**Background**
A brand that sells model-making parts online needs a mini analog servo: one output that turns to the angle set by a receiver's pulse. It goes into model aircraft, cars and small robots. Parcels are padded bags, and buyers tug the lead when unpacking. Stripped gears and servos that jam at full command cause most returns.

**Goals**
- 165° of travel; no pulse from 1 to 2 ms may drive it against a hard stop.
- At 6 V: 0.265 N·m stall torque, 0.08 N·m lasting, and 60° in 0.13 s or less without load.
- Supply 4.8 to 6 V; no more than 4.8 W at stall.
- A horn blocked for a moment at full command must not damage the gears.
- Factory cost of at most €2.50, for a €9 shop price, at 200,000 a year.

**Constraints**
- Fits a 29.5 x 13.5 mm frame opening, with 4.2 mm grommet holes 34 mm apart.
- At most 22 mm below the frame's mounting face and 16 mm above it.
- At most 18 g with lead and plug.
- Takes standard horns: 25-tooth spline, 5.8 mm across, 4 mm long, 2 mm screw. A thumb pushes them on with 45 N.
- Three-way plug at 2.54 mm pitch for 0.64 mm square pins.
- Lead withstands a 10 N pull.
- Works outdoors in damp air and dust; not under water.
- The maker has an electronics line, assembly benches, a toolroom, presses and plastics moulding. Its suppliers offer castings, sintered and turned metal, springs, cut gears, small motors, sensors, bearings, cable sets and fasteners.

The designer's answer:

**What the numbers ask for**

The opening leaves a case about 28 x 13.2 mm. The hardest moment is a blocked horn at 6 V: 0.265 N·m, or 26.5 N at a 10 mm horn. The other loads are 45 N straight down the output and 10 N on the lead. Damp air matters because polyamide, the usual plastic for small gears, swells and weakens in it.

**Fitting motor, sensor and gears into 28 mm**

1. **The motor stands upright beside the potentiometer, with the gears above.** The motor is a bought N20, 12 x 10 x 15 mm, giving 17,500 rpm and 2.1 mN·m at stall. Laid along the case, it would need a crown gear to turn the drive upward. End to end with the potentiometer it would also take 15 + 3.8 + 9.5 = 28.3 mm, where 25.9 mm is free between the walls. Upright, the two sit under one deck, and everything below the mounting face takes 20 mm.

2. **The ratio is 193:1.** With 92% a mesh, five meshes pass 66%. Torque needs at least 0.265 / (0.0021 × 0.66) = 191:1. Speed allows at most 17,500 × 6 / (60 / 0.13) = 227:1.

3. **There are five spur stages, with the first gear on its own pin.** Gears on only the motor, centre and output axes give four stages. Walls 11.1 mm apart limit a wheel to about 5.35 mm pitch radius, which on 7 mm centres leaves 1.65 mm for its pinion, or 3.24:1. Four such stages give about 110:1 and would need 0.265 / (110 × 0.72) = 0.0033 N·m from the motor, 1.6 times what it has. A small gear off the centre line replaces the first stage with two, of 2.3:1 and 5.1:1.

| Stage | Teeth | Module | Centres, mm | Face, mm |
|---|---|---|---|---|
| 1 | 10:23 | 0.2 | 3.3 | 0.8 |
| 2 | 10:51 | 0.2 | 6.1 | 0.8 |
| 3 | 11:29 | 0.35 | 7.0 | 1.0 |
| 4 | 8:20 | 0.5 | 7.0 | 1.9 |
| 5 | 8:20 | 0.5 | 7.0 | 4.3 |

The first gear runs upside down, its pinion under its wheel. That keeps the fast stages low and leaves height for the wide last stage.

**Teeth that must survive a blocked horn**

4. **The moulded gears are unfilled PEEK; only the motor pinion is brass.** The last mesh carries 0.265 / 0.005 = 53 N at stall, hence its 4.3 mm face. Even so, tooth roots see an estimated 64 to 70 MPa. Polyamide yields near 80 MPa dry but at 45 to 50 moist, so in damp air a blocked horn would bend its teeth. PEEK yields near 95 MPa, damp or dry. A brass output gear would be stronger, but its 0.44 cm³ weighs 3.7 g against 0.6 g and takes the servo to about 19 g. Cut aluminium gears would pass on mass, but cutting teeth piece by piece works against €2.50. Moulding forms wheel, pinion and bore in one shot.

5. **The teeth have a 25° pressure angle, with thick pinion teeth and thinner wheel teeth.** This brings pinion and wheel to about equal strength. Backlash grows from 0.04 mm at the motor to 0.08 mm at the output, so that scatter in the moulded gears and their centres doesn't make them bind.

**One output axis, three jobs**

6. **The potentiometer sits on the output axis.** Its 2 mm steel shaft is the third gear's axle, the output's lower bearing and the feedback drive. A sensor off to the side would need another shaft and gear, and their play would enter the loop. A round bore takes the side load; two flats, 0.04 mm tight, turn the wiper.

7. **The output runs in the cover itself.** A 2.6 mm long sleeve guides the 5.8 mm journal with 0.16 mm of play. The play takes up the scatter of both mouldings. Damp swells the PEEK journal by less than 0.2%, or 0.01 mm, so it stays free. A ball bearing would run with less play, but cost rules it out.

8. **Thumb force bypasses the sensor.** The output gear rests on the third gear, and that on a horseshoe boss on the deck, after 0.1 mm of play. The potentiometer's shaft has 0.3 mm of room at its tip and at its foot, so it can move down with the gears and its track takes no thrust. The smallest contact, on the third gear's hub, is 3.3 mm²: 45 / 3.3 = 14 MPa.

9. **The hard stops stand 95° each side of centre.** That is 12.5° beyond the commanded travel, room for the timing parts to stray, and 10° short of the ends of the 210° track. If that room suffices, no trimmer is needed. A lug on the output wheel meets ribs in the cover with 0.265 / 0.00465 = 57 N on about 1.6 mm², or 36 MPa. ABS yields near 40, so a blow at full speed must be worked out and may call for a stronger plastic in the cover.

**A case that locates everything**

10. **Three ABS mouldings are held by four 1.4 x 23 mm screws.** The middle case carries motor, potentiometer, both gear pins and board, so one moulding sets the shaft positions at the deck. The seams, at 6.3 and 20 mm above the base, are stepped against dust. Snap hooks would save the screws, but wear each time the case is opened to change gears. The heads sit in 1.2 mm notches, flush with the base.

11. **The motor is pressed between four crush ribs**, up to 0.04 mm tight a side. The steel pins go into seats with three flats, which yield to moulding scatter where a round hole would crack or be loose.

**Lead, board and inner wires**

12. **One two-sided board lies under the potentiometer**, with the servo amplifier on top and a four-transistor bridge below. Two wires go to the motor and three to the potentiometer, all under the deck, so none crosses a moving joint. The flat three-core lead leaves through a soft collar whose flange lies behind the end wall.

**Making**

- Three case parts: injection moulded ABS, sides drafted 0.6°, walls about 1 mm.
- Five gears: injection moulded PEEK, in moulds held near 180 °C, three pin gates each. Whether it fills the smallest teeth is to be tried. The gates break off in wells 0.25 mm deep, clear of the thrust faces.
- Motor pinion: drawn brass pinion rod, faced, drilled, parted off and reamed.
- Collar: moulded TPE, its slot formed by a side core.
- Board: FR4, etched, placed and reflowed.
- Label: die-cut film in a shallow recess.
- Bought: motor, potentiometer, two hardened pins, six screws, inner wires, lead and plug set.

**Assembly and service**

1. Press both pins into the deck over an anvil.
2. Press the pinion onto the motor, and the motor in from below.
3. Press in the potentiometer and drive its two screws.
4. Grease and place the second, first, third and fourth gears.
5. Centre the potentiometer and press on the output gear, lug midway between the stops.
6. Lower the top cover.
7. Thread the collar onto the lead, solder all eight wires, then fit board and collar.
8. Close the bottom cover and drive the four screws diagonally.
9. Apply the label, latch the contacts into the plug, and test.

For service, the four screws free both covers. The output gear pulls off the potentiometer's shaft, and the other gears lift out.

**Check against the brief**

- Travel 165°: the stops leave 190°, but the timing parts set it. No stop within the pulse range: 12.5° in hand by layout. For both, tolerances must be added up; to be tested with real timing parts.
- Stall torque: 0.0021 × 193 × 0.66 = 0.267 N·m, almost no margin, before the voltage lost in lead and bridge. That loss must be worked out, and the ratio raised if torque falls short; to be tested.
- Lasting torque: 0.088 N·m expected, a third of stall; heating to be tested.
- Speed: 0.11 s for 60° at 6 V from the motor's free speed; gear friction takes part of the margin to 0.13 s, to be tested.
- Supply and power: 6 V × 0.8 A = 4.8 W for the motor, right at the limit. The total with board current and losses must be worked out; if it is over, the motor must draw less. To be tested on the first boards, also at 4.8 V.
- Blocked horn: to be tested, in damp and dry air. Tooth roots see an estimated 64 to 70 MPa and PEEK yields near 95, which leaves 95 / 70 = 1.36 times at stall. The spinning rotor's blow comes on top and must be worked out; if the teeth can't take it, a clutch must go in. There is no clutch or current limit, which saves mass and cost, so the teeth themselves must hold: before release, the gears must come undamaged through tests with a blocked horn, also one caught at full speed. The potentiometer's shaft sees an estimated 125 to 210 MPa in bending, to be compared with the yield of the supplier's steel and tested.
- Opening: met, 28 x 13.2 mm in 29.5 x 13.5. The collar stands out 4.3 mm, so the cable end goes in first, tilted; thick frames are to be tried.
- Grommet holes: met, 4.2 mm, 34 mm apart.
- Height: met, 20 mm (limit 22) below and 14.4 mm (limit 16) above the mounting face.
- Mass: met, 16 g expected, limit 18.
- Spline, horn screw and plug: met, with 25 teeth, 5.8 mm across and 4 mm long, a 1.7 mm pilot for the 2 mm screw, and three ways at 2.54 mm. A horn's arm must run more than 0.3 mm above the spline's foot, to clear the pip over the centre pin.
- Thumb force of 45 N: 14 MPa on the thrust faces; bending of the 1 mm deck is to be tested.
- Lead pull of 10 N: only the collar's grip holds the lead; to be tested, and a clamp added if it slips.
- Damp and dust: the PEEK gears hardly swell, and the seams have no gasket, nor the output a seal; to be tested, and an O-ring added there if dust gets in.
- Volume: every form-giving process suits 200,000 a year.
- Cost: not costed. Moulded gears, plain bearings, the shared potentiometer shaft and the stock motor serve it. PEEK's dearer resin and hotter moulds work against it, and must be costed against the €2.50 before release.

One more trade-off: the play that keeps the moulded gears from binding leaves an estimated 2.5° of lost motion at the horn, damp or dry, with the motor held.

design.py (build123d, millimetres) builds the pieces and their assembly, and ends with product, the parts list, where each made piece names the folder of its shop programs. Its other words: bodies: what moves as one, the first standing still; joins: how the copies of a body hold; joints: a tree, each at 0 in the pose drawn; stops: copies that meet at the end of a range; couples: gears, screws, belts and cables; cables: drawn only; order: each copy with the way it comes from, and how far; show: about six seconds of the product at work; yearly: how many are made in a year; spec: the ratings, loads, sizes and flows of such a product; drives: what moves each axis; tools: tool points with their payload. Part 1 of 2:

FILE: design.py
"""Mini analog hobby servo: 28 x 13.2 x 30.2 mm, 193:1 in five spur stages, 165 degrees, 0.265 N m at 6 V.

The case pieces share one frame: X along the case from the cable end, Y across it from the middle, Z up the output from the base.
"""
import math
from collections import namedtuple

from build123d import *


# Case
CASE_L, CASE_W, CASE_H = 28, 13.2, 30.2
LOWER_SEAM, UPPER_SEAM = 6.3, 20
CORNER_R, BASE_EDGE_R = 0.7, 0.4
DRAFT = 0.6
WALL = 1.05
STEP_W, STEP_H, STEP_PLAY = 0.5, 0.5, 0.05  # both seams are stepped
LEAD_IN, INSIDE_R = 0.2, 0.25

# Case screws, thread-forming
SCREW_D, SCREW_L, SCREW_POINT = 1.4, 23, 1.1
SCREW_HEAD_D, SCREW_HEAD_H = 2.7, 1.16
SCREW_INSET = 1.6
SCREW_CLEAR_D, SCREW_PILOT_D, SCREW_PILOT_END = 1.5, 1.1, 24.8
POST_R, TOP_POST_R = 1.9, 1.6
NOTCH_R, NOTCH_H = 1.5, 1.2
NOTCH_ROOF = 0.8

# Top cover
TAB_SPAN, TAB_T, TAB_R, TAB_EDGE_R = 40, 1.7, 0.5, 0.3
TAB_HOLE_D, TAB_HOLE_PITCH, TAB_SLOT_W = 4.2, 34, 2
BLOCK_L, BLOCK_TOP, BLEND_R = 14, 30, 0.3
BLOCK_ROOF = 0.9
ROOF_TOP, ROOF_KNEE_X, ROOF_END, ROOF_EDGE_R = 27.6, 18.7, 25.7, 0.4
PAD_W, PAD_END_X, PAD_FOOT_X, PAD_R = 11.8, 26.2, 27.1, 0.25
RING_D = 8.4
BOSS_D, BOSS_EDGE_R, BOSS_TOP = 8.2, 1.0, 30.1
PIP_D, PIP_TOP = 2.8, 30.7
LABEL_X, LABEL_L, LABEL_W, LABEL_T, LABEL_R = 22.3, 6.8, 10.8, 0.1, 0.3
LABEL_MARGIN = 0.1

# Shafts
OUTPUT_X, CENTRE_X = 6.8, 13.8
MOTOR_X = 20.9
TRAVEL = 165  # between the ends of the pulse range
OVERTRAVEL = 12.5  # from each end on to its hard stop: more than the timing parts stray, and 10 short of the track's end
RUN_PLAY, END_PLAY = 0.04, 0.05  # of a gear: in its bore, and at each thrust face
SCATTER_PLAY = 0.05  # more over each tall stack of gears, since the scatter of their moulded heights adds up
FIRST_PIN_D, FIRST_PIN_L = 1, 8
CENTRE_PIN_D, CENTRE_PIN_L, CENTRE_PIN_FOOT = 1.5, 14, 15.9
PRESS, SLIP = 0.04, 0.02  # interference and clearance of steel parts in their moulded seats
STACK_PLAY = 0.2  # over the pins, so that neither holds the seam open
DECK_UNDER, DECK_TOP, DECK_BOSS_TOP = 17.1, 18.1, 18.4
RIM = 1.2  # wall round the gear well
THRUST_OPEN = 120  # degrees over which the boss under the third gear is open for the second wheel

# Gear train, involute, greased. Each stage: module; teeth of pinion and wheel; their addenda, the root clearance and the extra
# thickness of the pinion's teeth, in modules; backlash; the wheel's underside and face. Pinion and wheel are about equally strong.
# Backlash and root clearance leave room for scatter in the mouldings.
# Wheels that overlap lie 0.3 apart, more than their stacks float toward each other
Stage = namedtuple("Stage", "module pinion wheel pinion_tip wheel_tip clearance thick backlash z face")
STAGES = [
    Stage(0.2, 10, 23, 1.3, 0.7, 0.3, 0.4, 0.04, 19.7, 0.8),
    Stage(0.2, 10, 51, 1.3, 0.65, 0.4, 0.45, 0.06, 18.6, 0.8),
    Stage(0.35, 11, 29, 1.17, 0.65, 0.35, 0.2, 0.07, 19.7, 1),
    Stage(0.5, 8, 20, 1.13, 0.65, 0.3, 0.2, 0.08, 21, 1.9),
    Stage(0.5, 8, 20, 1.13, 0.65, 0.3, 0.2, 0.08, 23.2, 4.3),
]
PRESSURE_ANGLE = 25
TIP_PLAY = 0.2  # round the third wheel
PINION_OVERHANG, HUB_H = 0.15, 0.1  # a pinion stands this far past its wheel, and ends in a plain thrust hub
FIRST_HUB_D = 1.8  # on the first wheel
# Each gear's three gates tear off in wells, outside its thrust face: the radius they lie on, and the diameters of gate and well
Gates = namedtuple("Gates", "radius d well_d")
GATES, FIRST_GATES, GATE_COUNT, GATE_WELL_DEPTH = Gates(3.4, 0.8, 1.4), Gates(1.4, 0.5, 0.9), 3, 0.25
MOTOR_PINION_L, MOTOR_PINION_Z, MOTOR_PINION_BORE = 2, 18.7, 0.985
RATIO = math.prod(s.wheel / s.pinion for s in STAGES)

# Output: the 25-tooth horn spline of standard servos, with a pilot hole for the 2 mm horn screw
SPLINE_TEETH, SPLINE_D, SPLINE_ROOT_D = 25, 5.8, 5.3
SPLINE_FOOT, SPLINE_TOP, SPLINE_CHAMFER = 30.4, 34.4, 0.35
HORN_PILOT_D, HORN_PILOT_DEPTH, HORN_MOUTH_D, HORN_MOUTH_DEPTH = 1.7, 5.5, 2.5, 0.9
HORN_RADIUS = 10
JOURNAL_PLAY, SLEEVE_D = 0.16, 7.8  # the play takes up the scatter of both mouldings
LUG_ANGLE, LUG_R, LUG_PLAY, STOP_ANGLE = 40, 5.3, 0.1, 14
CORE_OUT_D, OUTPUT_HUB_D, CORE_OUT_DEPTH = 5.7, 3.7, 2.2
SOCKET_PLAY = 0.3  # over the shoulders and the tip of the potentiometer's shaft, so that they take no thrust

# Motor, size N20, its tags folded short
MOTOR_D, MOTOR_FLATS, MOTOR_L, MOTOR_EDGE_R = 12, 10, 15, 0.4
MOTOR_NOSE_D, MOTOR_NOSE_H, MOTOR_TAIL_D, MOTOR_TAIL_H = 4, 0.8, 5, 0.9
MOTOR_SHAFT_D, MOTOR_SHAFT_OUT = 1, 3.8
MOTOR_TAG_Y, MOTOR_TAG_W, MOTOR_TAG_H, TAG_T = 3.8, 1.4, 0.8, 0.3
# Its seat: room round the can at the seam, a wall and four crush ribs under the deck, and a ring round its tail
MOTOR_ROOM, MOTOR_WALL_H = 0.15, 2.4
CRUSH_RIB_R, CRUSH_RIB_L, CRUSH_RIB_RAMP, CRUSH_RIB_PITCH = 0.7, 5, 1.5, 4.6
TAIL_RING_D, TAIL_RING_H, TAIL_PLAY = 6.6, 0.8, 0.1

# Potentiometer, screwed to two posts by the tongue of its plate
POT_D, POT_H, POT_FACE, POT_TONGUE_W, POT_TONGUE_X, POT_PLATE_T = 9.5, 3.6, 16.6, 10.6, 6.3, 1.2
POT_BUSH_D, POT_BUSH_H, POT_END_PLAY = 3, 2.9, 0.3
POT_SHAFT_D, POT_FLATS, POT_SHOULDER, POT_SHAFT_TOP = 2, 1.4, 25.4, 28
POT_TAG_X, POT_TAG_PITCH, POT_TAG_W, POT_TAG_H = 5, 1.8, 1, 1.8
POT_SCREW_X, POT_SCREW_Y, POT_SCREW_L, POT_POST_D, POT_PILOT_DEPTH = 5, 4, 4, 3, 3.3

# Board and its ribs
BOARD_X0, BOARD_X1, BOARD_W, BOARD_T, BOARD_PLAY, BOARD_LEAD_IN = 2, 14.4, 10.9, 0.8, 0.1, 0.3
BOARD_Z = LOWER_SEAM + STEP_H
RIB_T, RIB_Y, RIB_XS = 1.2, 4.9, (5.2, 14.1)
BOARD_PIP_D, BOARD_PINCH = 0.6, 0.03
LEAD_PAD_X, WIRE_PAD_X = 3.2, 13.3

# Lead, collar and plug (three ways at 2.54 for 0.64 square pins, the usual servo connector)
CORE_D, CORE_PITCH = 1.2, 1.25
MOTOR_WIRE_D, POT_WIRE_D, STRAND_D = 0.7, 0.5, 0.35
COLLAR_OUT, COLLAR_W, COLLAR_T, COLLAR_R = 4.3, 5.5, 2.4, 0.7
COLLAR_NECK_W, COLLAR_NOTCH_W, COLLAR_FLANGE_W, COLLAR_FLANGE_T, COLLAR_FLANGE_H = 4.7, 4.9, 5.8, 0.8, 4.4
COLLAR_GRIP, COLLAR_SQUEEZE = 0.15, 0.25  # its slot is tight on the lead, and the seam pinches its neck
COLLAR_GROOVE = WALL + STEP_PLAY
LEAD_Z = LOWER_SEAM - COLLAR_T / 2
PLUG_PITCH, PLUG_L, PLUG_T, PLUG_W, PLUG_NOSE_W, PLUG_NOSE_L, PLUG_BEVEL, PLUG_EDGE_R = 2.54, 13.4, 2.7, 8, 7.6, 8.4, 0.6, 0.2
PLUG_CHANNEL, PLUG_FRONT_WALL, PLUG_PIN_HOLE, PLUG_MOUTH = 1.4, 0.7, 0.9, 1.15
PLUG_WINDOW_Y, LATCH_TIP_Y, LATCH_ROOT_Y, LATCH_W, LATCH_SLIT, LATCH_BEVEL = 3.2, 5, 8.1, 1.4, 0.2, 0.4
CONTACT_W, CONTACT_SHEET, CONTACT_L, CONTACT_HUMP_L = 1.3, 0.2, 11, 1.4
PLUG_AT, PLUG_TURN = (44.2, -20.9), -5

SCREWS = [(x, y * (CASE_W / 2 - SCREW_INSET)) for x in (SCREW_INSET, CASE_L - SCREW_INSET) for y in (-1, 1)]
POT_SCREWS = [(OUTPUT_X + POT_SCREW_X, side * POT_SCREW_Y) for side in (-1, 1)]
POT_BACK = POT_FACE - POT_H
STOP_AT = TRAVEL / 2 + OVERTRAVEL
SCREW_WAIST = UPPER_SEAM - 3  # high, where the walls have leant in furthest
CEILING = BLOCK_TOP - BLOCK_ROOF
LOW_CEILING = ROOF_TOP - WALL
ON_BASE = (Align.CENTER, Align.CENTER, Align.MIN)
HANGING = (Align.CENTER, Align.CENTER, Align.MAX)


def centres(stage):
    return stage.module * (stage.pinion + stage.wheel) / 2


Teeth = namedtuple("Teeth", "module count tip depth clearance thick backlash")


def pinion_of(stage):
    return Teeth(stage.module, stage.pinion, stage.module * (stage.pinion / 2 + stage.pinion_tip), stage.module * (stage.pinion_tip + stage.wheel_tip), stage.clearance, stage.thick, stage.backlash)


def wheel_of(stage):
    return pinion_of(stage)._replace(count=stage.wheel, tip=stage.module * (stage.wheel / 2 + stage.wheel_tip), thick=-stage.thick)


def polar(radius, degrees):
    return radius * math.cos(math.radians(degrees)), radius * math.sin(math.radians(degrees))


def wheel_top(k):
    return STAGES[k].z + STAGES[k].face


def gear_top(k):
    """Height of the hub on top of the pinion that drives stage k."""
    return wheel_top(k) + PINION_OVERHANG + HUB_H


# The first gear stands off the centre line, at its centre distances from the motor and the centre pin.
_span = MOTOR_X - CENTRE_X
_along = (centres(STAGES[1]) ** 2 - centres(STAGES[0]) ** 2 + _span**2) / (2 * _span)
FIRST_AT = (CENTRE_X + _along, -math.sqrt(centres(STAGES[1]) ** 2 - _along**2))
OUTPUT_AT, CENTRE_AT, MOTOR_AT = (OUTPUT_X, 0), (CENTRE_X, 0), (MOTOR_X, 0)
Pin = namedtuple("Pin", "at d length foot")
FIRST_PIN = Pin(FIRST_AT, FIRST_PIN_D, FIRST_PIN_L, DECK_UNDER)
CENTRE_PIN = Pin(CENTRE_AT, CENTRE_PIN_D, CENTRE_PIN_L, CENTRE_PIN_FOOT)
SHAFTS = [MOTOR_AT, FIRST_AT, CENTRE_AT, OUTPUT_AT, CENTRE_AT, OUTPUT_AT]


def level(z):
    return Plane.XY.offset(z)


def case_outline(z, length=CASE_L, radius=CORNER_R):
    with BuildSketch(level(z)) as outline:
        with Locations((CASE_L / 2, 0)):
            RectangleRounded(length, CASE_W, radius)
    return outline.sketch


def corner_patches(z, radius):
    """The four corners of the case, each out to a radius round its screw."""
    with BuildSketch(level(z)) as patches:
        with Locations([(x + math.copysign(SCREW_INSET, x - CASE_L / 2), y + math.copysign(SCREW_INSET, y)) for x, y in SCREWS]):
            RectangleRounded(2 * (SCREW_INSET + radius), 2 * (SCREW_INSET + radius), radius)
    return patches.sketch


def drafted(sketch, to, angle=DRAFT):
    """A level sketch extruded to the height `to`, its sides leaning in by the draft."""
    start = sketch.vertices()[0].Z
    along = (0, 0, math.copysign(1, to - start))
    with BuildPart() as body:
        extrude(sketch, amount=abs(to - start), dir=along)
        draft([f for f in body.faces() if abs(f.normal_at().Z) < 0.5], Plane((0, 0, start), z_dir=along), angle)
    return body.part


def hollow(mouth, floor, post=POST_R):
    """The inside of the case from its mouth to its floor, between the walls and the four screw posts."""
    with BuildSketch(level(mouth)) as room:
        with Locations((CASE_L / 2, 0)):
            Rectangle(CASE_L - 2 * WALL, CASE_W - 2 * WALL)
        add(corner_patches(0, post), mode=Mode.SUBTRACT)
        fillet([v for v in room.vertices() if abs(v.Y) > CASE_W / 2 - WALL - 0.01 or abs(v.X - CASE_L / 2) > CASE_L / 2 - WALL - 0.01], 1.5 * INSIDE_R)
    with BuildPart() as body:
        add(drafted(room.sketch, floor))
        fillet(body.edges().group_by(Axis.Z)[-1 if floor > mouth else 0], INSIDE_R)
    return body.part


def seam_step(z, play=0.0):
    """The step of a seam, between the screw posts: the rebate, or with play the lip that enters it."""
    with BuildPart() as step:
        with Locations((CASE_L / 2, 0, z)):
            Box(CASE_L - 2 * (STEP_W + play), CASE_W - 2 * (STEP_W + play), STEP_H - 2 * play, align=ON_BASE)
        if play:
            chamfer(step.edges().group_by(Axis.Z)[-1], LEAD_IN)
            with Locations((CASE_L / 2, 0, z)):
                Box(CASE_L - 2 * WALL, CASE_W - 2 * WALL, STEP_H, align=ON_BASE, mode=Mode.SUBTRACT)
        extrude(corner_patches(z, POST_R + 0.1 + play), amount=STEP_H, mode=Mode.SUBTRACT)
    return step.part


def screw_ways(waist, mouth):
    """The four clearance holes, opening by the draft from the height `waist` to `mouth`."""
    with BuildSketch(level(waist)) as holes:
        with Locations(SCREWS):
            Circle(SCREW_CLEAR_D / 2)
    return [drafted(hole, mouth, -DRAFT) for hole in holes.sketch.faces()]


def motor_outline(z, play=0.0, x=0.0):
    with BuildSketch(level(z)) as outline:
        with Locations((x, 0)):
            Circle(MOTOR_D / 2 + play)
            Rectangle(2 * MOTOR_D, MOTOR_FLATS + 2 * play, mode=Mode.INTERSECT)
    return outline.sketch


def sector(z, inner, outer, start, end, x=0.0):
    with BuildSketch(level(z).shift_origin((x, 0, z))) as patch:
        with BuildLine():
            for radius in (inner, outer):
                CenterArc((0, 0), radius, start, end - start)
            for angle in (start, end):
                Line(polar(inner, angle), polar(outer, angle))
        make_face()
    return patch.sketch


def gear_outline(z, teeth):
    """Involute teeth with round roots; one tooth points along +X."""
    alpha, pitch = math.radians(PRESSURE_ANGLE), 360 / teeth.count
    base, tip = teeth.module * teeth.count / 2 * math.cos(alpha), teeth.tip
    root, foot = tip - teeth.depth - teeth.clearance * teeth.module, max(base, tip - teeth.depth)
    involute = lambda angle: math.tan(angle) - angle
    thickness = (math.pi / 2 + teeth.thick - teeth.backlash / teeth.module / 2) / teeth.count
    radii = [foot + (tip - foot) * share for share in (0, 0.1, 0.3, 0.6, 1)]
    flank = [(r, math.degrees(thickness + involute(alpha) - involute(math.acos(base / r)))) for r in radii]
    with BuildSketch(level(z)) as gear:
        with BuildLine():
            for middle in (k * pitch for k in range(teeth.count)):
                rising, falling = ([polar(r, middle + side * half) for r, half in flank] for side in (-1, 1))
                Spline(*rising)
                Line(rising[-1], falling[-1])
                Spline(*falling[::-1])
                ThreePointArc(falling[0], polar(root, middle + pitch / 2), polar(foot, middle + pitch - flank[0][1]))
        make_face()
    return gear.sketch


def seat(diameter, depth, lead_in=LEAD_IN):
    """A blind hole from z = 0 down, with its lead-in: the tool to cut it with."""
    with BuildPart() as tool:
        Cylinder(diameter / 2, depth, align=HANGING)
        Cone(diameter / 2, diameter / 2 + lead_in, lead_in, align=HANGING)
    return tool.part


def pin_seat(diameter, depth):
    """A seat whose three flats are tight on a pin. They yield to the moulding's scatter, where a round hole would crack or be loose."""
    with BuildPart() as tool:
        with BuildSketch():
            Circle((diameter + SLIP) / 2)
            RegularPolygon((diameter - PRESS) / 2, 3, major_radius=False, mode=Mode.INTERSECT)
        extrude(amount=-depth)
        Cone((diameter - 2 * PRESS) / 2, (diameter + LEAD_IN) / 2, LEAD_IN / 2 + PRESS, align=HANGING)
    return tool.part


def roof_profile(drop=0.0):
    """The low roof from the side: level, then falling to the far end."""
    with BuildSketch(Plane.XZ) as profile:
        Polygon((-1, UPPER_SEAM), (CASE_L, UPPER_SEAM), (CASE_L, ROOF_END - drop), (ROOF_KNEE_X, ROOF_TOP - drop), (-1, ROOF_TOP - drop), align=None)
        fillet(profile.vertices().sort_by_distance((ROOF_KNEE_X, ROOF_TOP - drop, 0))[0], 10)
    return profile.sketch


def gear_housing(length):
    with BuildSketch(level(UPPER_SEAM)) as plan:
        Rectangle(length, CASE_W, align=(Align.MIN, Align.CENTER))
    return drafted(plan.sketch, BLOCK_TOP)


def foot_blend(body, z, half_width):
    """The blend between a body's sides and a level face at height z, out to half_width from the middle."""
    with BuildPart() as blend:
        add(body)
        split(bisect_by=level(z), keep=Keep.TOP)
        with Locations((CASE_L / 2, 0, z)):
            Box(TAB_SPAN, 2 * CASE_W, BLEND_R, align=HANGING)
        fillet(blend.faces().filter_by(Plane.XY).sort_by(Axis.Z)[1].inner_wires()[0].edges(), BLEND_R)
        with Locations((CASE_L / 2, 0, z)):
            Box(TAB_SPAN, 2 * half_width, 4 * BLEND_R, align=ON_BASE, mode=Mode.INTERSECT)
    return blend.part


def top_cover_skin():
    with BuildPart() as low:
        add(gear_housing(CASE_L))
        fillet(low.edges().group_by(Axis.Z)[1], CORNER_R)
        extrude(roof_profile(), amount=CASE_W, both=True, mode=Mode.INTERSECT)
        fillet([e for e in low.edges() if e.center().Z > ROOF_END - 0.1 and not (abs(e.center().Y) < 1 and 1 < e.center().X < CASE_L - 1)], ROOF_EDGE_R)
    with BuildPart() as block:
        add(gear_housing(BLOCK_L))
        fillet([e for e in block.edges() if e.center().Z > UPPER_SEAM + 1], CORNER_R)
    with BuildPart() as boss:
        with Locations((*CENTRE_AT, LOW_CEILING)):
            Cone(BOSS_D / 2, BOSS_D / 2 - 0.1, BOSS_TOP - LOW_CEILING, align=ON_BASE)
        fillet(boss.edges().sort_by(Axis.Z)[-1], BOSS_EDGE_R)
        with Locations((*CENTRE_AT, BOSS_TOP)):
            Cylinder(PIP_D / 2, PIP_TOP - BOSS_TOP, align=ON_BASE)
        fillet(boss.edges().sort_by(Axis.Z)[-1], 0.4)
    with BuildPart() as pad:
        with BuildSketch(Plane.XZ):
            Polygon((ROOF_KNEE_X - 2, ROOF_END - 0.3), (PAD_FOOT_X + 0.2, ROOF_END - 0.3), (PAD_END_X, ROOF_TOP), (ROOF_KNEE_X - 2, ROOF_TOP), align=None)
        extrude(amount=PAD_W / 2, both=True)
        fillet([e for e in pad.edges() if e.center().Z > ROOF_END and e.center().X > ROOF_KNEE_X], PAD_R)
    with BuildPart() as tabs:
        add(drafted(case_outline(UPPER_SEAM, length=TAB_SPAN, radius=TAB_R), UPPER_SEAM + TAB_T))
        fillet(tabs.edges().group_by(Axis.Z)[-1], TAB_EDGE_R)
    with BuildPart() as step_blend:
        add(foot_blend(block.part + boss.part, ROOF_TOP, PAD_W / 2))
        split(bisect_by=Plane.YZ.offset(OUTPUT_X), keep=Keep.TOP)
    with BuildPart() as skin:
        add([tabs.part, low.part, block.part, boss.part, pad.part])
        add([step_blend.part, foot_blend(low.part, UPPER_SEAM + TAB_T, CASE_W / 2 - TAB_EDGE_R - 0.05)])
        with Locations((*OUTPUT_AT, BLOCK_TOP)):
            Cone(RING_D / 2, RING_D / 2 - 0.1, CASE_H - BLOCK_TOP, align=ON_BASE)
        # Mounting holes, open to the tips of the tabs
        with BuildSketch(level(UPPER_SEAM)) as holes:
            with Locations((CASE_L / 2, 0)):
                with GridLocations(TAB_HOLE_PITCH, 0, 2, 1):
                    Circle(TAB_HOLE_D / 2)
                with GridLocations(TAB_SPAN, 0, 2, 1):
                    Rectangle(TAB_HOLE_D, TAB_SLOT_W)
            fillet([v for v in holes.vertices() if abs(v.X - CASE_L / 2) < TAB_SPAN / 2 and abs(v.Y) > 0.1], TAB_EDGE_R)
        extrude(amount=TAB_T, mode=Mode.SUBTRACT)
        # Label recess
        with BuildSketch(level(ROOF_TOP)):
            with Locations((LABEL_X, 0)):
                RectangleRounded(LABEL_L + 2 * LABEL_MARGIN, LABEL_W + 2 * LABEL_MARGIN, LABEL_R)
        extrude(amount=-LABEL_T, mode=Mode.SUBTRACT)
    return skin.part


def top_cover_room():
    """What the core forms under the top cover, before ribs and seats go in."""
    with BuildPart() as under_roof:
        extrude(roof_profile(WALL), amount=CASE_W, both=True)
        with Locations((0, 0, UPPER_SEAM)):
            Box(BLOCK_L - WALL, CASE_W, CEILING - UPPER_SEAM, align=(Align.MIN, Align.CENTER, Align.MIN))
        with Locations((*CENTRE_AT, UPPER_SEAM)):
            Cylinder(BOSS_D / 2 - WALL - 0.1, CEILING - UPPER_SEAM, align=ON_BASE)
        with Locations((0, 0, UPPER_SEAM)):
            Box(PAD_END_X - WALL, PAD_W - 2 * WALL, LOW_CEILING - LABEL_T - UPPER_SEAM, align=(Align.MIN, Align.CENTER, Align.MIN))
    with BuildPart() as room:
        add(hollow(UPPER_SEAM, CEILING, post=TOP_POST_R))
        add(under_roof.part, mode=Mode.INTERSECT)
        add(seam_step(UPPER_SEAM))
    return room.part


def make_top_cover():
    sleeve_foot = wheel_top(4) + END_PLAY + SCATTER_PLAY
    stop_foot = sleeve_foot + 2 * END_PLAY
    stop = 180 - STOP_AT - LUG_ANGLE / 2
    centre_seat, first_seat = gear_top(4) + END_PLAY + SCATTER_PLAY, gear_top(3) + STACK_PLAY
    with BuildPart() as cover:
        add(top_cover_skin())
        add(top_cover_room(), mode=Mode.SUBTRACT)
        # The output's journal runs in a full sleeve that reaches down to its wheel. Two ribs from it to the walls are the stops
        with Locations((*OUTPUT_AT, sleeve_foot)):
            Cylinder(SLEEVE_D / 2, CEILING - sleeve_foot, align=ON_BASE)
        for start, end in ((stop - STOP_ANGLE, stop), (-stop, STOP_ANGLE - stop)):
            with BuildPart(mode=Mode.PRIVATE) as stop_rib:
                extrude(sector(stop_foot, SLEEVE_D / 2 - 0.3, CASE_W, start, end, OUTPUT_X), amount=CEILING - stop_foot, dir=(0, 0, 1))
                with Locations((0, 0, stop_foot)):
                    Box(BLOCK_L - WALL / 2, CASE_W - WALL, CEILING - stop_foot, align=(Align.MIN, Align.CENTER, Align.MIN), mode=Mode.INTERSECT)
            add(stop_rib.part)
        with Locations(Location((*OUTPUT_AT, sleeve_foot), (180, 0, 0))):
            add(seat(SPLINE_D + JOURNAL_PLAY, CASE_H), mode=Mode.SUBTRACT)
        # Upper seats of the gear pins, and a rib that holds the first gear down by its hub
        with Locations((*CENTRE_AT, centre_seat)):
            Cylinder(CENTRE_PIN_D / 2 + WALL, CEILING - centre_seat, align=ON_BASE)
        with Locations((*FIRST_AT, first_seat)):
            Cylinder(FIRST_PIN_D / 2 + WALL, LOW_CEILING - first_seat, align=ON_BASE)
        rib_foot, rib_tip = wheel_top(0) + HUB_H + END_PLAY, FIRST_AT[1] - FIRST_PIN_D / 2 - 0.05
        with BuildSketch(level(LOW_CEILING), mode=Mode.PRIVATE) as rib:
            with Locations((FIRST_AT[0], rib_tip)):
                Rectangle(RIB_T, CASE_W / 2 - 0.7 + rib_tip, align=(Align.CENTER, Align.MAX))
        add(drafted(rib.sketch, rib_foot))
        for pin, z in ((CENTRE_PIN, centre_seat), (FIRST_PIN, first_seat)):
            with Locations(Location((*pin.at, z), (180, 0, 0))):
                add(seat(pin.d + SLIP, pin.foot + pin.length + STACK_PLAY - z, 1.5 * LEAD_IN), mode=Mode.SUBTRACT)
        # Pilot holes of the case screws
        with Locations([Location((x, y, UPPER_SEAM), (180, 0, 0)) for x, y in SCREWS]):
            add(seat(SCREW_PILOT_D, SCREW_PILOT_END - UPPER_SEAM), mode=Mode.SUBTRACT)
        # The two tall posts are cored on up to the roof
        with Locations([(x, y, SCREW_PILOT_END) for x, y in SCREWS if x < BLOCK_L]):
            Cone(SCREW_PILOT_D / 2, SCREW_PILOT_D / 2 - 0.05, CEILING - 0.2 - SCREW_PILOT_END, align=ON_BASE, mode=Mode.SUBTRACT)
    return cover.part


def board_ribs(z, to, xs=RIB_XS):
    with BuildSketch(level(z)) as ribs:
        with Locations([(x, side * (RIB_Y + WALL / 2)) for x in xs for side in (-1, 1)]):
            Rectangle(RIB_T, WALL)
    return [drafted(rib, to) for rib in ribs.sketch.faces()]


def middle_case_skin():
    return drafted(case_outline(LOWER_SEAM), UPPER_SEAM)


def crush_rib():
    """A round rib that hangs from z = 0: drafted, and ramped at its free end."""
    with BuildPart() as rib:
        end_r = CRUSH_RIB_R - CRUSH_RIB_L * math.tan(math.radians(DRAFT))
        Cone(end_r, CRUSH_RIB_R, CRUSH_RIB_L, align=HANGING)
        with Locations((0, 0, -CRUSH_RIB_L)):
            Cone(INSIDE_R / 2, end_r, CRUSH_RIB_RAMP, align=HANGING)
    return rib.part


def make_middle_case():
    wall_foot, post_foot, board_top = DECK_UNDER - MOTOR_WALL_H, POT_BACK + POT_PLATE_T, BOARD_Z + BOARD_T
    with BuildPart() as case:
        add(middle_case_skin())
        # Everything below lies inside
        add(seam_step(LOWER_SEAM), mode=Mode.SUBTRACT)
        add(hollow(LOWER_SEAM, DECK_UNDER), mode=Mode.SUBTRACT)
        # The motor's seat: a curved wall that carries the centre pin's boss, and four crush ribs that grip the flats
        with BuildSketch(level(DECK_UNDER), mode=Mode.PRIVATE) as motor_wall:
            with Locations(MOTOR_AT):
                Circle(MOTOR_D / 2 + WALL)
                Circle(MOTOR_D / 2 - WALL, mode=Mode.SUBTRACT)
                Rectangle(MOTOR_D, CASE_W - WALL, align=(Align.MAX, Align.CENTER), mode=Mode.INTERSECT)
                Rectangle(CRUSH_RIB_PITCH, CASE_W, mode=Mode.SUBTRACT)
        add(drafted(motor_wall.sketch, wall_foot))
        with Locations((*CENTRE_AT, wall_foot)):
            Cone(CENTRE_PIN_D / 2 + WALL - 0.1, CENTRE_PIN_D / 2 + WALL, MOTOR_WALL_H, align=ON_BASE)
        add(drafted(motor_outline(LOWER_SEAM, MOTOR_ROOM, MOTOR_X), DECK_UNDER), mode=Mode.SUBTRACT)
        with Locations((*MOTOR_AT, DECK_UNDER)):
            with GridLocations(CRUSH_RIB_PITCH, MOTOR_FLATS + 2 * (CRUSH_RIB_R - PRESS), 2, 2):
                add(crush_rib())
        # The potentiometer's seat and its two screw posts, each tied to the wall
        with Locations((*OUTPUT_AT, POT_FACE)):
            Cylinder(POT_BUSH_D / 2 + RIB_T, DECK_UNDER - POT_FACE, align=ON_BASE)
        with BuildSketch(level(DECK_UNDER), mode=Mode.PRIVATE) as posts:
            with Locations(POT_SCREWS):
                Circle(POT_POST_D / 2)
            with Locations([(x, math.copysign(CASE_W / 2 - WALL - 0.3, y)) for x, y in POT_SCREWS]):
                Rectangle(POT_POST_D - STEP_W, RIB_T)
        add([drafted(post, post_foot) for post in posts.sketch.faces()])
        with Locations([Location((x, y, post_foot), (180, 0, 0)) for x, y in POT_SCREWS]):
            add(seat(SCREW_PILOT_D, POT_PILOT_DEPTH), mode=Mode.SUBTRACT)
        # The board drops between the walls onto four ribs, with the corner posts at one end and two shoulders at the other
        add(board_ribs(DECK_UNDER + 0.2, board_top))
        add(board_ribs(DECK_UNDER + 0.2, BOARD_Z, [BOARD_X1 + RIB_T / 2]))
        with BuildSketch(level(BOARD_Z), mode=Mode.PRIVATE) as mouth:
            with Locations((BOARD_X1 + BOARD_PLAY + BOARD_LEAD_IN, 0)):
                Rectangle(BOARD_X1 - SCREW_INSET - POST_R, BOARD_W + 2 * (BOARD_PLAY + BOARD_LEAD_IN), align=(Align.MAX, Align.CENTER))
        add(drafted(mouth.sketch, BOARD_Z + 1.25 * BOARD_LEAD_IN, 45), mode=Mode.SUBTRACT)
        # Gear well, widened for the third wheel
        with BuildSketch(level(UPPER_SEAM)):
            with Locations((CASE_L / 2, 0)):
                Rectangle(CASE_L - 2 * RIM, CASE_W - 2 * RIM)
            add(corner_patches(0, POST_R), mode=Mode.SUBTRACT)
        extrude(amount=DECK_TOP - UPPER_SEAM, mode=Mode.SUBTRACT)
        fillet(case.edges(Select.LAST).group_by(Axis.Z)[0], INSIDE_R)
        with Locations((*OUTPUT_AT, wheel_top(1))):
            Cylinder(wheel_of(STAGES[2]).tip + TIP_PLAY, UPPER_SEAM - wheel_top(1), align=ON_BASE, mode=Mode.SUBTRACT)
        add(seam_step(UPPER_SEAM, STEP_PLAY))
        # Bosses on the deck, whose tops the gears run on. Both pins are pressed in; the first goes right through, down to the motor's face
        for pin, top in ((FIRST_PIN, DECK_BOSS_TOP), (CENTRE_PIN, STAGES[1].z - END_PLAY)):
            with Locations((*pin.at, DECK_TOP)):
                Cylinder(pin.d / 2 + WALL, top - DECK_TOP, align=ON_BASE)
            with Locations((*pin.at, top)):
                add(pin_seat(pin.d, top - pin.foot), mode=Mode.SUBTRACT)
        # The horseshoe round the potentiometer's bush takes the output's thrust, through the third gear
        with Locations((*OUTPUT_AT, DECK_TOP)):
            Cylinder(POT_BUSH_D / 2 + RIB_T, DECK_BOSS_TOP - DECK_TOP, align=ON_BASE)
        horseshoe = sector(DECK_TOP, POT_SHAFT_D / 2, POT_BUSH_D / 2 + RIB_T, THRUST_OPEN / 2, 360 - THRUST_OPEN / 2, OUTPUT_X)
        extrude(horseshoe, amount=STAGES[2].z - END_PLAY - DECK_TOP, dir=(0, 0, 1))
        for at, z, d in ((OUTPUT_AT, POT_FACE, POT_BUSH_D - PRESS), (MOTOR_AT, DECK_UNDER, MOTOR_NOSE_D + SLIP)):
            with Locations(Location((*at, z), (180, 0, 0))):
                add(seat(d, STAGES[2].z - z), mode=Mode.SUBTRACT)
        for seam in (LOWER_SEAM, UPPER_SEAM):
            add(screw_ways(SCREW_WAIST, seam), mode=Mode.SUBTRACT)
    return case.part


def bottom_cover_skin():
    with BuildPart() as skin:
        add(drafted(case_outline(LOWER_SEAM), 0))
        fillet(skin.edges().group_by(Axis.Z)[0], BASE_EDGE_R)
        extrude(corner_patches(0, NOTCH_R), amount=NOTCH_H, mode=Mode.SUBTRACT)
    return skin.part


def make_bottom_cover():
    lip_top = LOWER_SEAM + STEP_H - 2 * STEP_PLAY
    with BuildPart() as room:
        add(hollow(LOWER_SEAM, WALL))
        add(drafted(motor_outline(LOWER_SEAM, MOTOR_ROOM, MOTOR_X), WALL))
        extrude(corner_patches(0, NOTCH_R + WALL), amount=NOTCH_H + NOTCH_ROOF, mode=Mode.SUBTRACT)
    with BuildPart() as cover:
        add(bottom_cover_skin())
        add(seam_step(LOWER_SEAM, STEP_PLAY))
        add(room.part, mode=Mode.SUBTRACT)
        # Notch for the collar's neck, flared where it passes the lip
        with BuildSketch(Plane.YZ.offset(-1)):
            with Locations((0, LOWER_SEAM - COLLAR_T + COLLAR_SQUEEZE)):
                RectangleRounded(COLLAR_NOTCH_W, LOWER_SEAM, COLLAR_R, align=(Align.CENTER, Align.MIN))
            with Locations((0, LOWER_SEAM)):
                Trapezoid(COLLAR_NOTCH_W, STEP_H, 135, align=(Align.CENTER, Align.MIN))
        extrude(amount=1 + 1.5 * WALL, mode=Mode.SUBTRACT)
        # Ribs whose pips pinch the board against the middle case, and a ring that steadies the motor's tail
        add(board_ribs(WALL, lip_top))
        with Locations([(x, side * (RIB_Y + BOARD_PIP_D / 2 + 0.1), lip_top) for x in RIB_XS for side in (-1, 1)]):
            Cone(BOARD_PIP_D / 2, BOARD_PIP_D / 4, BOARD_Z + BOARD_PINCH - lip_top, align=ON_BASE)
        with Locations((*MOTOR_AT, WALL)):
            Cylinder(TAIL_RING_D / 2, TAIL_RING_H, align=ON_BASE)
        with Locations((*MOTOR_AT, WALL + TAIL_RING_H)):
            add(seat(MOTOR_TAIL_D + TAIL_PLAY, TAIL_RING_H), mode=Mode.SUBTRACT)
        add(screw_ways(NOTCH_H, LOWER_SEAM), mode=Mode.SUBTRACT)
    return cover.part


def gate_wells(gates):
    """The wells in a wheel's flat face, at z = 0: the tool to cut them with."""
    with BuildPart() as wells:
        with PolarLocations(gates.radius, GATE_COUNT):
            Cone(gates.well_d / 2, gates.well_d / 2 - GATE_WELL_DEPTH / 2, GATE_WELL_DEPTH, align=ON_BASE)
    return wells.part


def compound_gear(k, shaft_d, height, gates=GATES, hub_d=0):
    """The wheel of stage k, on z = 0, with the pinion of the next stage and its thrust hub on top; hub_d: a second hub under the wheel."""
    driven, pinion = STAGES[k], pinion_of(STAGES[k + 1])
    with BuildPart() as gear:
        extrude(gear_outline(0, wheel_of(driven)), amount=driven.face)
        extrude(gear_outline(driven.face, pinion), amount=height - HUB_H - driven.face)
        Cylinder(pinion.tip - pinion.depth - 1.1 * pinion.clearance * pinion.module, height, align=ON_BASE)
        if hub_d:
            Cylinder(hub_d / 2, HUB_H, align=HANGING)
        add(gate_wells(gates), mode=Mode.SUBTRACT)
        with Locations((0, 0, height)):
            Hole((shaft_d + RUN_PLAY) / 2)
        chamfer(gear.faces().sort_by(Axis.Z)[0].inner_wires().sort_by_distance((0, 0, 0))[0].edges(), LEAD_IN / 2)
    return gear.part


def make_first_gear():
    """It runs upside down, its pinion under its wheel, which leaves more height for the slow stages."""
    return compound_gear(0, FIRST_PIN_D, wheel_top(0) - DECK_BOSS_TOP - END_PLAY, FIRST_GATES, FIRST_HUB_D)


def make_second_gear():
    return compound_gear(1, CENTRE_PIN_D, gear_top(2) - STAGES[1].z)


def make_third_gear():
    return compound_gear(2, POT_SHAFT_D, gear_top(3) - STAGES[2].z)


def make_fourth_gear():
    return compound_gear(3, CENTRE_PIN_D, gear_top(4) - STAGES[3].z)


def output_socket():
    """A round bore that runs deep into the output gear and ends between two flats, which are tight on the potentiometer's shaft."""
    step, end = (z + SOCKET_PLAY - STAGES[4].z for z in (POT_SHOULDER, POT_SHAFT_TOP))
    bore, flats = POT_SHAFT_D + SLIP, POT_FLATS - PRESS
    half = [(bore, 0), (bore, step - (bore - flats / 2)), (flats / 2, step), (flats / 2, end)]
    with BuildPart() as socket:
        add(seat(bore, end, LEAD_IN / 2).mirror(Plane.XY))
        with BuildSketch(Plane.XZ):
            Polygon(half + [(-x, z) for x, z in reversed(half)], align=None)
        extrude(amount=bore, both=True, mode=Mode.INTERSECT)
    return socket.part


def make_output_gear():
    stage = STAGES[4]
    foot, top, pitch = SPLINE_FOOT - stage.z, SPLINE_TOP - stage.z, 360 / SPLINE_TEETH
    tooth = [(SPLINE_ROOT_D, -0.42), (SPLINE_D, -0.12), (SPLINE_D, 0.12), (SPLINE_ROOT_D, 0.42)]
    with BuildPart() as spline:
        with BuildSketch(level(foot)):
            Polygon([polar(d / 2, (k + share) * pitch) for k in range(SPLINE_TEETH) for d, share in tooth], align=None)
        extrude(amount=top - foot)
        with Locations((0, 0, top)):
            Cone(SPLINE_D / 2 - SPLINE_CHAMFER + top - foot, SPLINE_D / 2 - SPLINE_CHAMFER, top - foot, align=HANGING, mode=Mode.INTERSECT)
    with BuildPart() as gear:
        extrude(gear_outline(0, wheel_of(stage)), amount=stage.face)
        Cylinder(SPLINE_D / 2, foot, align=ON_BASE)
        fillet(gear.faces().filter_by(Plane.XY).sort_by(Axis.Z)[1].inner_wires()[0].edges(), INSIDE_R)
        add(spline.part)
        with Locations((0, 0, top)):
            CounterSinkHole(HORN_PILOT_D / 2, HORN_MOUTH_D / 2, HORN_PILOT_DEPTH, 2 * math.degrees(math.atan((HORN_MOUTH_D - HORN_PILOT_D) / 2 / HORN_MOUTH_DEPTH)))
        # Stop lug on the side that never meshes, cored underside, gate wells and socket
        extrude(sector(0, SLEEVE_D / 2 + LUG_PLAY, LUG_R, 180 - LUG_ANGLE / 2, 180 + LUG_ANGLE / 2), amount=CEILING - LUG_PLAY - SCATTER_PLAY - stage.z, dir=(0, 0, 1))
        chamfer(gear.edges(Select.LAST).group_by(Axis.Z)[-1].sort_by(SortBy.LENGTH)[-1], INSIDE_R)  # clears the cover's inside radius
        with BuildSketch(Plane.XZ) as groove:
            Polygon((OUTPUT_HUB_D / 2, 0), (CORE_OUT_D / 2, 0), (CORE_OUT_D / 2 - 0.05, CORE_OUT_DEPTH), (OUTPUT_HUB_D / 2 + 0.05, CORE_OUT_DEPTH), align=None)
            fillet(groove.vertices().group_by(Axis.Y)[-1], 1.5 * INSIDE_R)
        revolve(axis=Axis.Z, mode=Mode.SUBTRACT)
        add([gate_wells(GATES), output_socket()], mode=Mode.SUBTRACT)
    return gear.part


def make_motor_pinion():
    """Pressed on the motor shaft."""
    stage = STAGES[0]
    with BuildPart() as pinion:
        extrude(gear_outline(0, pinion_of(stage)), amount=MOTOR_PINION_L)
        with Locations((0, 0, MOTOR_PINION_L)):
            Hole(MOTOR_PINION_BORE / 2)
    return pinion.part


def collar_section(x, width, height=COLLAR_T):
    with BuildSketch(Plane.YZ.offset(x)) as section:
        RectangleRounded(width, height, COLLAR_R)
    return section.sketch


def make_cable_collar():
    """Grips the flat lead; x = 0 is the outside of the case. Its flange plugs in between the middle case's posts, its end wall and the board."""
    with BuildPart() as collar:
        extrude(collar_section(-COLLAR_OUT, COLLAR_W), amount=COLLAR_OUT)
        fillet(collar.edges().group_by(Axis.X)[0], 0.3)
        extrude(collar_section(0, COLLAR_NECK_W), amount=COLLAR_GROOVE)
        extrude(collar_section(COLLAR_GROOVE, COLLAR_FLANGE_W, COLLAR_FLANGE_H), amount=COLLAR_FLANGE_T)
        with BuildSketch(Plane.YZ):
            SlotCenterToCenter(2 * CORE_PITCH, CORE_D - COLLAR_GRIP)
        extrude(amount=COLLAR_OUT, both=True, mode=Mode.SUBTRACT)
    return collar.part


def make_control_board():
    """Servo amplifier on top, transistor bridge underneath."""
    with BuildPart() as board:
        with BuildSketch():
            with Locations((BOARD_X0, 0)):
                Rectangle(BOARD_X1 - BOARD_X0, BOARD_W, align=(Align.MIN, Align.CENTER))
            add(corner_patches(0, POST_R + BOARD_PLAY), mode=Mode.SUBTRACT)
        extrude(amount=BOARD_T)
    return board.part


def make_label():
    with BuildPart() as label:
        with BuildSketch():
            RectangleRounded(LABEL_L, LABEL_W, LABEL_R)
        extrude(amount=LABEL_T)
    return label.part


def make_motor():
    """Can and end cap of the bought motor; z = 0 is its front face."""
    with BuildPart() as motor:
        extrude(motor_outline(0), amount=-MOTOR_L)
        fillet(motor.edges().filter_by(Plane.XY), MOTOR_EDGE_R)
        Cylinder(MOTOR_NOSE_D / 2, MOTOR_NOSE_H, align=ON_BASE)
        with Locations((0, 0, -MOTOR_L)):
            Cylinder(MOTOR_TAIL_D / 2, MOTOR_TAIL_H, align=HANGING)
            with GridLocations(0, 2 * MOTOR_TAG_Y, 1, 2):
                Box(MOTOR_TAG_W, TAG_T, MOTOR_TAG_H, align=HANGING)
        with Locations((0, 0, MOTOR_NOSE_H)):
            Hole(MOTOR_SHAFT_D / 2 + 0.02, MOTOR_L + MOTOR_NOSE_H)
    return motor.part


def make_motor_shaft():
    with BuildPart() as shaft:
        with Locations((0, 0, MOTOR_SHAFT_OUT)):
            Cylinder(MOTOR_SHAFT_D / 2, MOTOR_SHAFT_OUT + MOTOR_L - 0.05, align=HANGING)
        chamfer(shaft.edges().group_by(Axis.Z)[-1], 0.1)
    return shaft.part


def make_potentiometer():
    """Body of the bought potentiometer; z = 0 lies against its seat under the deck."""
    with BuildPart() as pot:
        Cylinder(POT_D / 2, POT_H, align=HANGING)
        Cylinder(POT_BUSH_D / 2, POT_BUSH_H, align=ON_BASE)
        chamfer(pot.edges().group_by(Axis.Z)[-1], LEAD_IN)
        with BuildSketch(level(-POT_H)):
            RectangleRounded(POT_TONGUE_X, POT_TONGUE_W, SCREW_CLEAR_D / 2, align=(Align.MIN, Align.CENTER))
            with Locations([(x - OUTPUT_X, y) for x, y in POT_SCREWS]):
                Circle(SCREW_CLEAR_D / 2, mode=Mode.SUBTRACT)
        extrude(amount=POT_PLATE_T)
        with Locations([(POT_TAG_X, k * POT_TAG_PITCH, -POT_H) for k in (-1, 0, 1)]):
            Box(TAG_T, POT_TAG_W, POT_TAG_H, align=HANGING)
        with Locations((0, 0, POT_BUSH_H)):
            Hole((POT_SHAFT_D + SLIP) / 2, POT_BUSH_H + POT_H - POT_PLATE_T)
    return pot.part


def make_potentiometer_shaft():
    """The axle of the third gear and the output's lower journal. It floats further than they do, so the track takes no thrust."""
    shoulder = POT_SHOULDER - POT_FACE
    with BuildPart() as shaft:
        with Locations((0, 0, shoulder)):
            Cylinder(POT_SHAFT_D / 2, shoulder + POT_H - POT_PLATE_T - POT_END_PLAY, align=HANGING)
        with BuildSketch(level(shoulder)):
            Circle(POT_SHAFT_D / 2)
            Rectangle(POT_FLATS, 2 * POT_SHAFT_D, mode=Mode.INTERSECT)
        extrude(amount=POT_SHAFT_TOP - POT_SHOULDER)
        chamfer(shaft.edges().group_by(Axis.Z)[-1], LEAD_IN)
    return shaft.part


def dowel(diameter, length):
    with BuildPart() as pin:
        Cylinder(diameter / 2, length, align=ON_BASE)
        chamfer(pin.edges().filter_by(GeomType.CIRCLE), 0.1 * diameter)
    return pin.part


def make_first_pin():
    return dowel(FIRST_PIN_D, FIRST_PIN_L)


def make_centre_pin():
    return dowel(CENTRE_PIN_D, CENTRE_PIN_L)


def tapping_screw(length):
    with BuildPart() as screw:
        with BuildSketch(Plane.XZ):
            with BuildLine():
                Polyline((SCREW_HEAD_D / 2, 0.65), (SCREW_HEAD_D / 2, 0), (SCREW_D / 2, 0), (SCREW_D / 2, SCREW_POINT - length), (0.15, -length), (0, -length), (0, SCREW_HEAD_H), (0.85, SCREW_HEAD_H))
                TangentArc((0.85, SCREW_HEAD_H), (SCREW_HEAD_D / 2, 0.65), tangent=(1, 0))
            make_face()
        revolve(axis=Axis.Z)
        with BuildSketch(level(SCREW_HEAD_H)):  # cross recess
            Rectangle(1.5, 0.35)
            Rectangle(0.35, 1.5)
        extrude(amount=-0.7, mode=Mode.SUBTRACT)
    return screw.part


def make_case_screw():
    return tapping_screw(SCREW_L)


def make_potentiometer_screw():
    return tapping_screw(POT_SCREW_L)

def make_plug_housing():
    """The mouth lies at y = 0, the lead leaves toward +y, the latches look up."""
    ways = [k * PLUG_PITCH for k in (-1, 0, 1)]
    lid = (PLUG_T - PLUG_CHANNEL) / 2
    with BuildPart() as plug:
        Box(PLUG_NOSE_W, PLUG_NOSE_L, PLUG_T, align=(Align.CENTER, Align.MIN, Align.MIN))
        chamfer(plug.edges().filter_by(Axis.Y).group_by(Axis.Z)[0], PLUG_BEVEL)  # the two bevels key it in the receiver
        fillet(plug.edges().filter_by(Axis.Y).group_by(Axis.Z)[-1], PLUG_EDGE_R)
        with Locations((0, PLUG_NOSE_L, 0)):
            Box(PLUG_W, PLUG_L - PLUG_NOSE_L, PLUG_T, align=(Align.CENTER, Align.MIN, Align.MIN))
        with Locations([(x, PLUG_FRONT_WALL, PLUG_T / 2) for x in ways]):
            Box(PLUG_CHANNEL, PLUG_L, PLUG_CHANNEL, align=(Align.CENTER, Align.MIN, Align.CENTER), mode=Mode.SUBTRACT)
            Box(PLUG_PIN_HOLE, 2 * PLUG_FRONT_WALL, PLUG_PIN_HOLE, mode=Mode.SUBTRACT)
        with BuildSketch(Plane.XZ):
            with Locations([(x, PLUG_T / 2) for x in ways]):
                Rectangle(PLUG_MOUTH, PLUG_MOUTH)
        extrude(amount=-0.3, taper=30, mode=Mode.SUBTRACT)
        # Windows, and the gaps that free the three latch fingers
        with BuildSketch(level(PLUG_T)):
            with Locations((0, LATCH_TIP_Y)):
                Rectangle(2 * PLUG_PITCH + LATCH_W + 2 * LATCH_SLIT, LATCH_ROOT_Y - LATCH_TIP_Y, align=(Align.CENTER, Align.MIN))
            with Locations([(x, LATCH_TIP_Y) for x in ways]):
                Rectangle(LATCH_W, LATCH_ROOT_Y - LATCH_TIP_Y, align=(Align.CENTER, Align.MIN), mode=Mode.SUBTRACT)
                Rectangle(LATCH_W + 2 * LATCH_SLIT, LATCH_TIP_Y - PLUG_WINDOW_Y, align=(Align.CENTER, Align.MAX))
        extrude(amount=-lid, mode=Mode.SUBTRACT)
        chamfer([e for e in plug.edges().filter_by(Axis.X).group_by(Axis.Z)[-1] if abs(e.center().Y - LATCH_TIP_Y) < 0.01], LATCH_BEVEL)
    return plug.part


def make_socket_contact():
    """A spring box for the pin, a hump that the latch catches, and a barrel crimped on the core."""
    box_l = LATCH_TIP_Y - PLUG_FRONT_WALL - END_PLAY
    with BuildPart() as contact:
        Box(CONTACT_W, box_l, CONTACT_W, align=(Align.CENTER, Align.MIN, Align.CENTER))
        with Locations((0, box_l, CONTACT_W / 2)):
            Box(CONTACT_W - CONTACT_SHEET, CONTACT_HUMP_L, 2 * CONTACT_SHEET, align=(Align.CENTER, Align.MAX, Align.MIN))
        fillet(contact.edges().group_by(Axis.Z)[-1], CONTACT_SHEET)
        with BuildSketch(Plane.XZ.offset(-box_l)):
            Circle(PLUG_CHANNEL / 2 - SLIP / 2)
        extrude(amount=box_l - CONTACT_L)
        Box(PLUG_PIN_HOLE, box_l - CONTACT_SHEET, PLUG_PIN_HOLE, align=(Align.CENTER, Align.MIN, Align.CENTER), mode=Mode.SUBTRACT)
        with BuildSketch(Plane.XZ.offset(-CONTACT_L)):
            Circle(CORE_D / 2)
        extrude(amount=CONTACT_L / 3, mode=Mode.SUBTRACT)
    return contact.part


def gear_turns():
    """The angle of each gear, motor pinion first, at which its teeth stand in the gaps of the next, with the output centred."""
    turns = [0.0]
    for k in reversed(range(len(STAGES))):
        stage, (x0, y0), (x1, y1) = STAGES[k], SHAFTS[k + 1], SHAFTS[k]
        toward = math.degrees(math.atan2(y1 - y0, x1 - x0))
        passed = (toward - turns[0]) * stage.wheel / 360
        turns.insert(0, (toward + 180 - (0.5 - passed) * 360 / stage.pinion) % (360 / stage.pinion))
    return turns


SERVO = Pos(0, 0, CASE_W / 2) * Rot(90, 0, 0)
PLUG = Pos(*PLUG_AT, 0) * Rot(0, 0, PLUG_TURN)
UP, DOWN = [0, -1, 0], [0, 1, 0]
TURNS = gear_turns()


def gear_place(k):
    if k == 1:
        return SERVO * Pos(*FIRST_AT, wheel_top(0)) * Rot(0, 0, TURNS[k]) * Rot(180, 0, 0)
    return SERVO * Pos(*SHAFTS[k], STAGES[k - 1].z if k else MOTOR_PINION_Z) * Rot(0, 0, TURNS[k])


def point(x, y, z, frame=SERVO):
    return [round(v, 3) for v in (frame * Pos(x, y, z)).position]


def way(x, y, z, frame=SERVO):
    return [round(v, 4) for v in ((frame * Pos(x, y, z)).position - frame.position).normalized()]


def run(*points, frame=SERVO):
    return [["case", point(*at, frame), way(*toward, frame)] for at, toward in points]


def lead_core(k):
    """One core of the 150 mm flat lead, from under its pad through the collar, round behind the servo, into its contact; k is -1, 0 or 1."""
    y, bend, sag = k * CORE_PITCH, 4, 1.1
    out, on_edge = 0.5 - COLLAR_OUT, CORE_D / 2 + CORE_PITCH + y
    inside = run(((BOARD_X0, y, LEAD_Z), (-1, 0, 0)), ((out, y, LEAD_Z), (-1, 0, 0)), ((out - bend, y - sag, LEAD_Z - bend), (0, -0.35, -1)))
    behind = run(((-6.8, 11, 2.9 + y), (0.12, 1, -0.1)), ((-4, 41, on_edge), (0.12, 1, 0)), ((10, 53, on_edge), (1, -0.1, 0)), ((27, 42, on_edge), (0.9, -1, 0)),
                 ((47, 11, on_edge), (0.1, -1, 0)), ((46.4 + 0.8 * y, 3.5, 1.5 + 0.6 * y), (-0.2, -1, 0)), frame=Location())
    ends = run(((y, PLUG_L + 6, PLUG_T / 2 + 0.2 * y), (0.05 + 0.1 * k, -1, 0)), ((k * PLUG_PITCH, PLUG_L, PLUG_T / 2), (0, -1, 0)),
               ((k * PLUG_PITCH, PLUG_FRONT_WALL + CONTACT_L - 2, PLUG_T / 2), (0, -1, 0)), frame=PLUG)
    return inside + behind + ends


def lead_end(k):
    """The stripped end of a core, bent up into its hole in the board."""
    y, bend = k * CORE_PITCH, 1.2
    return run(((LEAD_PAD_X - bend, y, LEAD_Z), (1, 0, 0)), ((LEAD_PAD_X, y, LEAD_Z + bend), (0, 0, 1)), ((LEAD_PAD_X, y, BOARD_Z), (0, 0, 1)))


def motor_wire(side):
    """It bows out past its hole, which leaves it slack."""
    y, z, bend, bow = side * MOTOR_TAG_Y, DECK_UNDER - MOTOR_L - MOTOR_TAG_H / 2 - 0.1, 2.4, 0.6
    return run(((MOTOR_X - MOTOR_TAG_W / 2, y, z), (-1, 0, 0)), ((WIRE_PAD_X - bow + bend, y, z), (-1, 0, 0)), ((WIRE_PAD_X - bow, y, z + bend), (0, 0, 1)),
               ((WIRE_PAD_X, y, BOARD_Z), (0, 0, 1)))


def pot_wire(k):
    """Folded once, so that the board can be soldered outside the case."""
    y, z, bend, fold = k * POT_TAG_PITCH, POT_BACK - POT_WIRE_D, 1.6, 4.5
    low = z - 2 * bend
    return run(((OUTPUT_X + POT_TAG_X - TAG_T / 2, y, z), (-1, 0, 0)), ((fold, y, z), (-1, 0, 0)), ((fold - bend, y, z - bend), (0, 0, -1)), ((fold, y, low), (1, 0, 0)),
               ((WIRE_PAD_X - bend, y, low), (1, 0, 0)), ((WIRE_PAD_X, y, BOARD_Z + BOARD_T), (0, 0, -1)))


if __name__ == "__main__":
    screw, pot_screw, contact = make_case_screw(), make_potentiometer_screw(), make_socket_contact()
    assembly = Compound(children=[
        SERVO * make_middle_case(),  # Middle case-1
        SERVO * make_top_cover(),  # Top cover-1
        SERVO * make_bottom_cover(),  # Bottom cover-1
        *[SERVO * Pos(x, y, NOTCH_H) * Rot(180, 0, 0) * screw for x, y in SCREWS],  # Case screw
        SERVO * Pos(*MOTOR_AT, DECK_UNDER) * make_motor(),  # Motor-1
        SERVO * Pos(*MOTOR_AT, DECK_UNDER) * make_motor_shaft(),  # Motor shaft-1
        gear_place(0) * make_motor_pinion(),  # Motor pinion-1
        SERVO * Pos(*FIRST_AT, FIRST_PIN.foot) * make_first_pin(),  # First pin-1
        SERVO * Pos(*CENTRE_AT, CENTRE_PIN.foot) * make_centre_pin(),  # Centre pin-1
        gear_place(1) * make_first_gear(),  # First gear-1
        gear_place(2) * make_second_gear(),  # Second gear-1
        gear_place(3) * make_third_gear(),  # Third gear-1
        gear_place(4) * make_fourth_gear(),  # Fourth gear-1
        gear_place(5) * make_output_gear(),  # Output gear-1
        SERVO * Pos(*OUTPUT_AT, POT_FACE) * make_potentiometer(),  # Potentiometer-1
        SERVO * Pos(*OUTPUT_AT, POT_FACE) * make_potentiometer_shaft(),  # Potentiometer shaft-1
        *[SERVO * Pos(x, y, POT_BACK) * Rot(180, 0, 0) * pot_screw for x, y in POT_SCREWS],  # Potentiometer screw
        SERVO * Pos(0, 0, BOARD_Z) * make_control_board(),  # Control board-1
        SERVO * Pos(0, 0, LEAD_Z) * make_cable_collar(),  # Cable collar-1
        SERVO * Pos(LABEL_X, 0, ROOF_TOP - LABEL_T) * make_label(),  # Label-1
        PLUG * make_plug_housing(),  # Plug housing-1
        *[PLUG * Pos(k * PLUG_PITCH, PLUG_FRONT_WALL, PLUG_T / 2) * contact for k in (-1, 0, 1)],  # Socket contact
    ])

MOTOR_RPM = 17500
MOTOR = f"brushed DC motor N20, 12 x 10 x 15, 6 V, {MOTOR_RPM} rpm, stall 0.8 A and 2.1 mN m"
POTENTIOMETER = "servo potentiometer 9.5 mm, 5k linear, 210 degrees, flatted 2 mm shaft, plate with two screw holes"
SERVO_PLUG = "DC supply and signal plug for servo leads, three ways at 2.54, gilt crimp sockets, 6 V 3 A"
STALL_TORQUE, RATED_TORQUE = 0.265, 0.088  # N m at 6 V: stall, through five meshes of 92%, for moments only; a third of it lasts
SPEED = round(MOTOR_RPM * 6 / RATIO)  # degrees a second: 0.11 s for 60
# Each turning body, motor first, and the copy that carries its teeth
TRAIN = [("motor", "Motor pinion-1"), ("first gear", "First gear-1"), ("second gear", "Second gear-1"), ("third gear", "Third gear-1"), ("fourth gear", "Fourth gear-1"), ("output", "Output gear-1")]

product = {
    "name": "Mini analog hobby servo",
    "yearly": 200000,
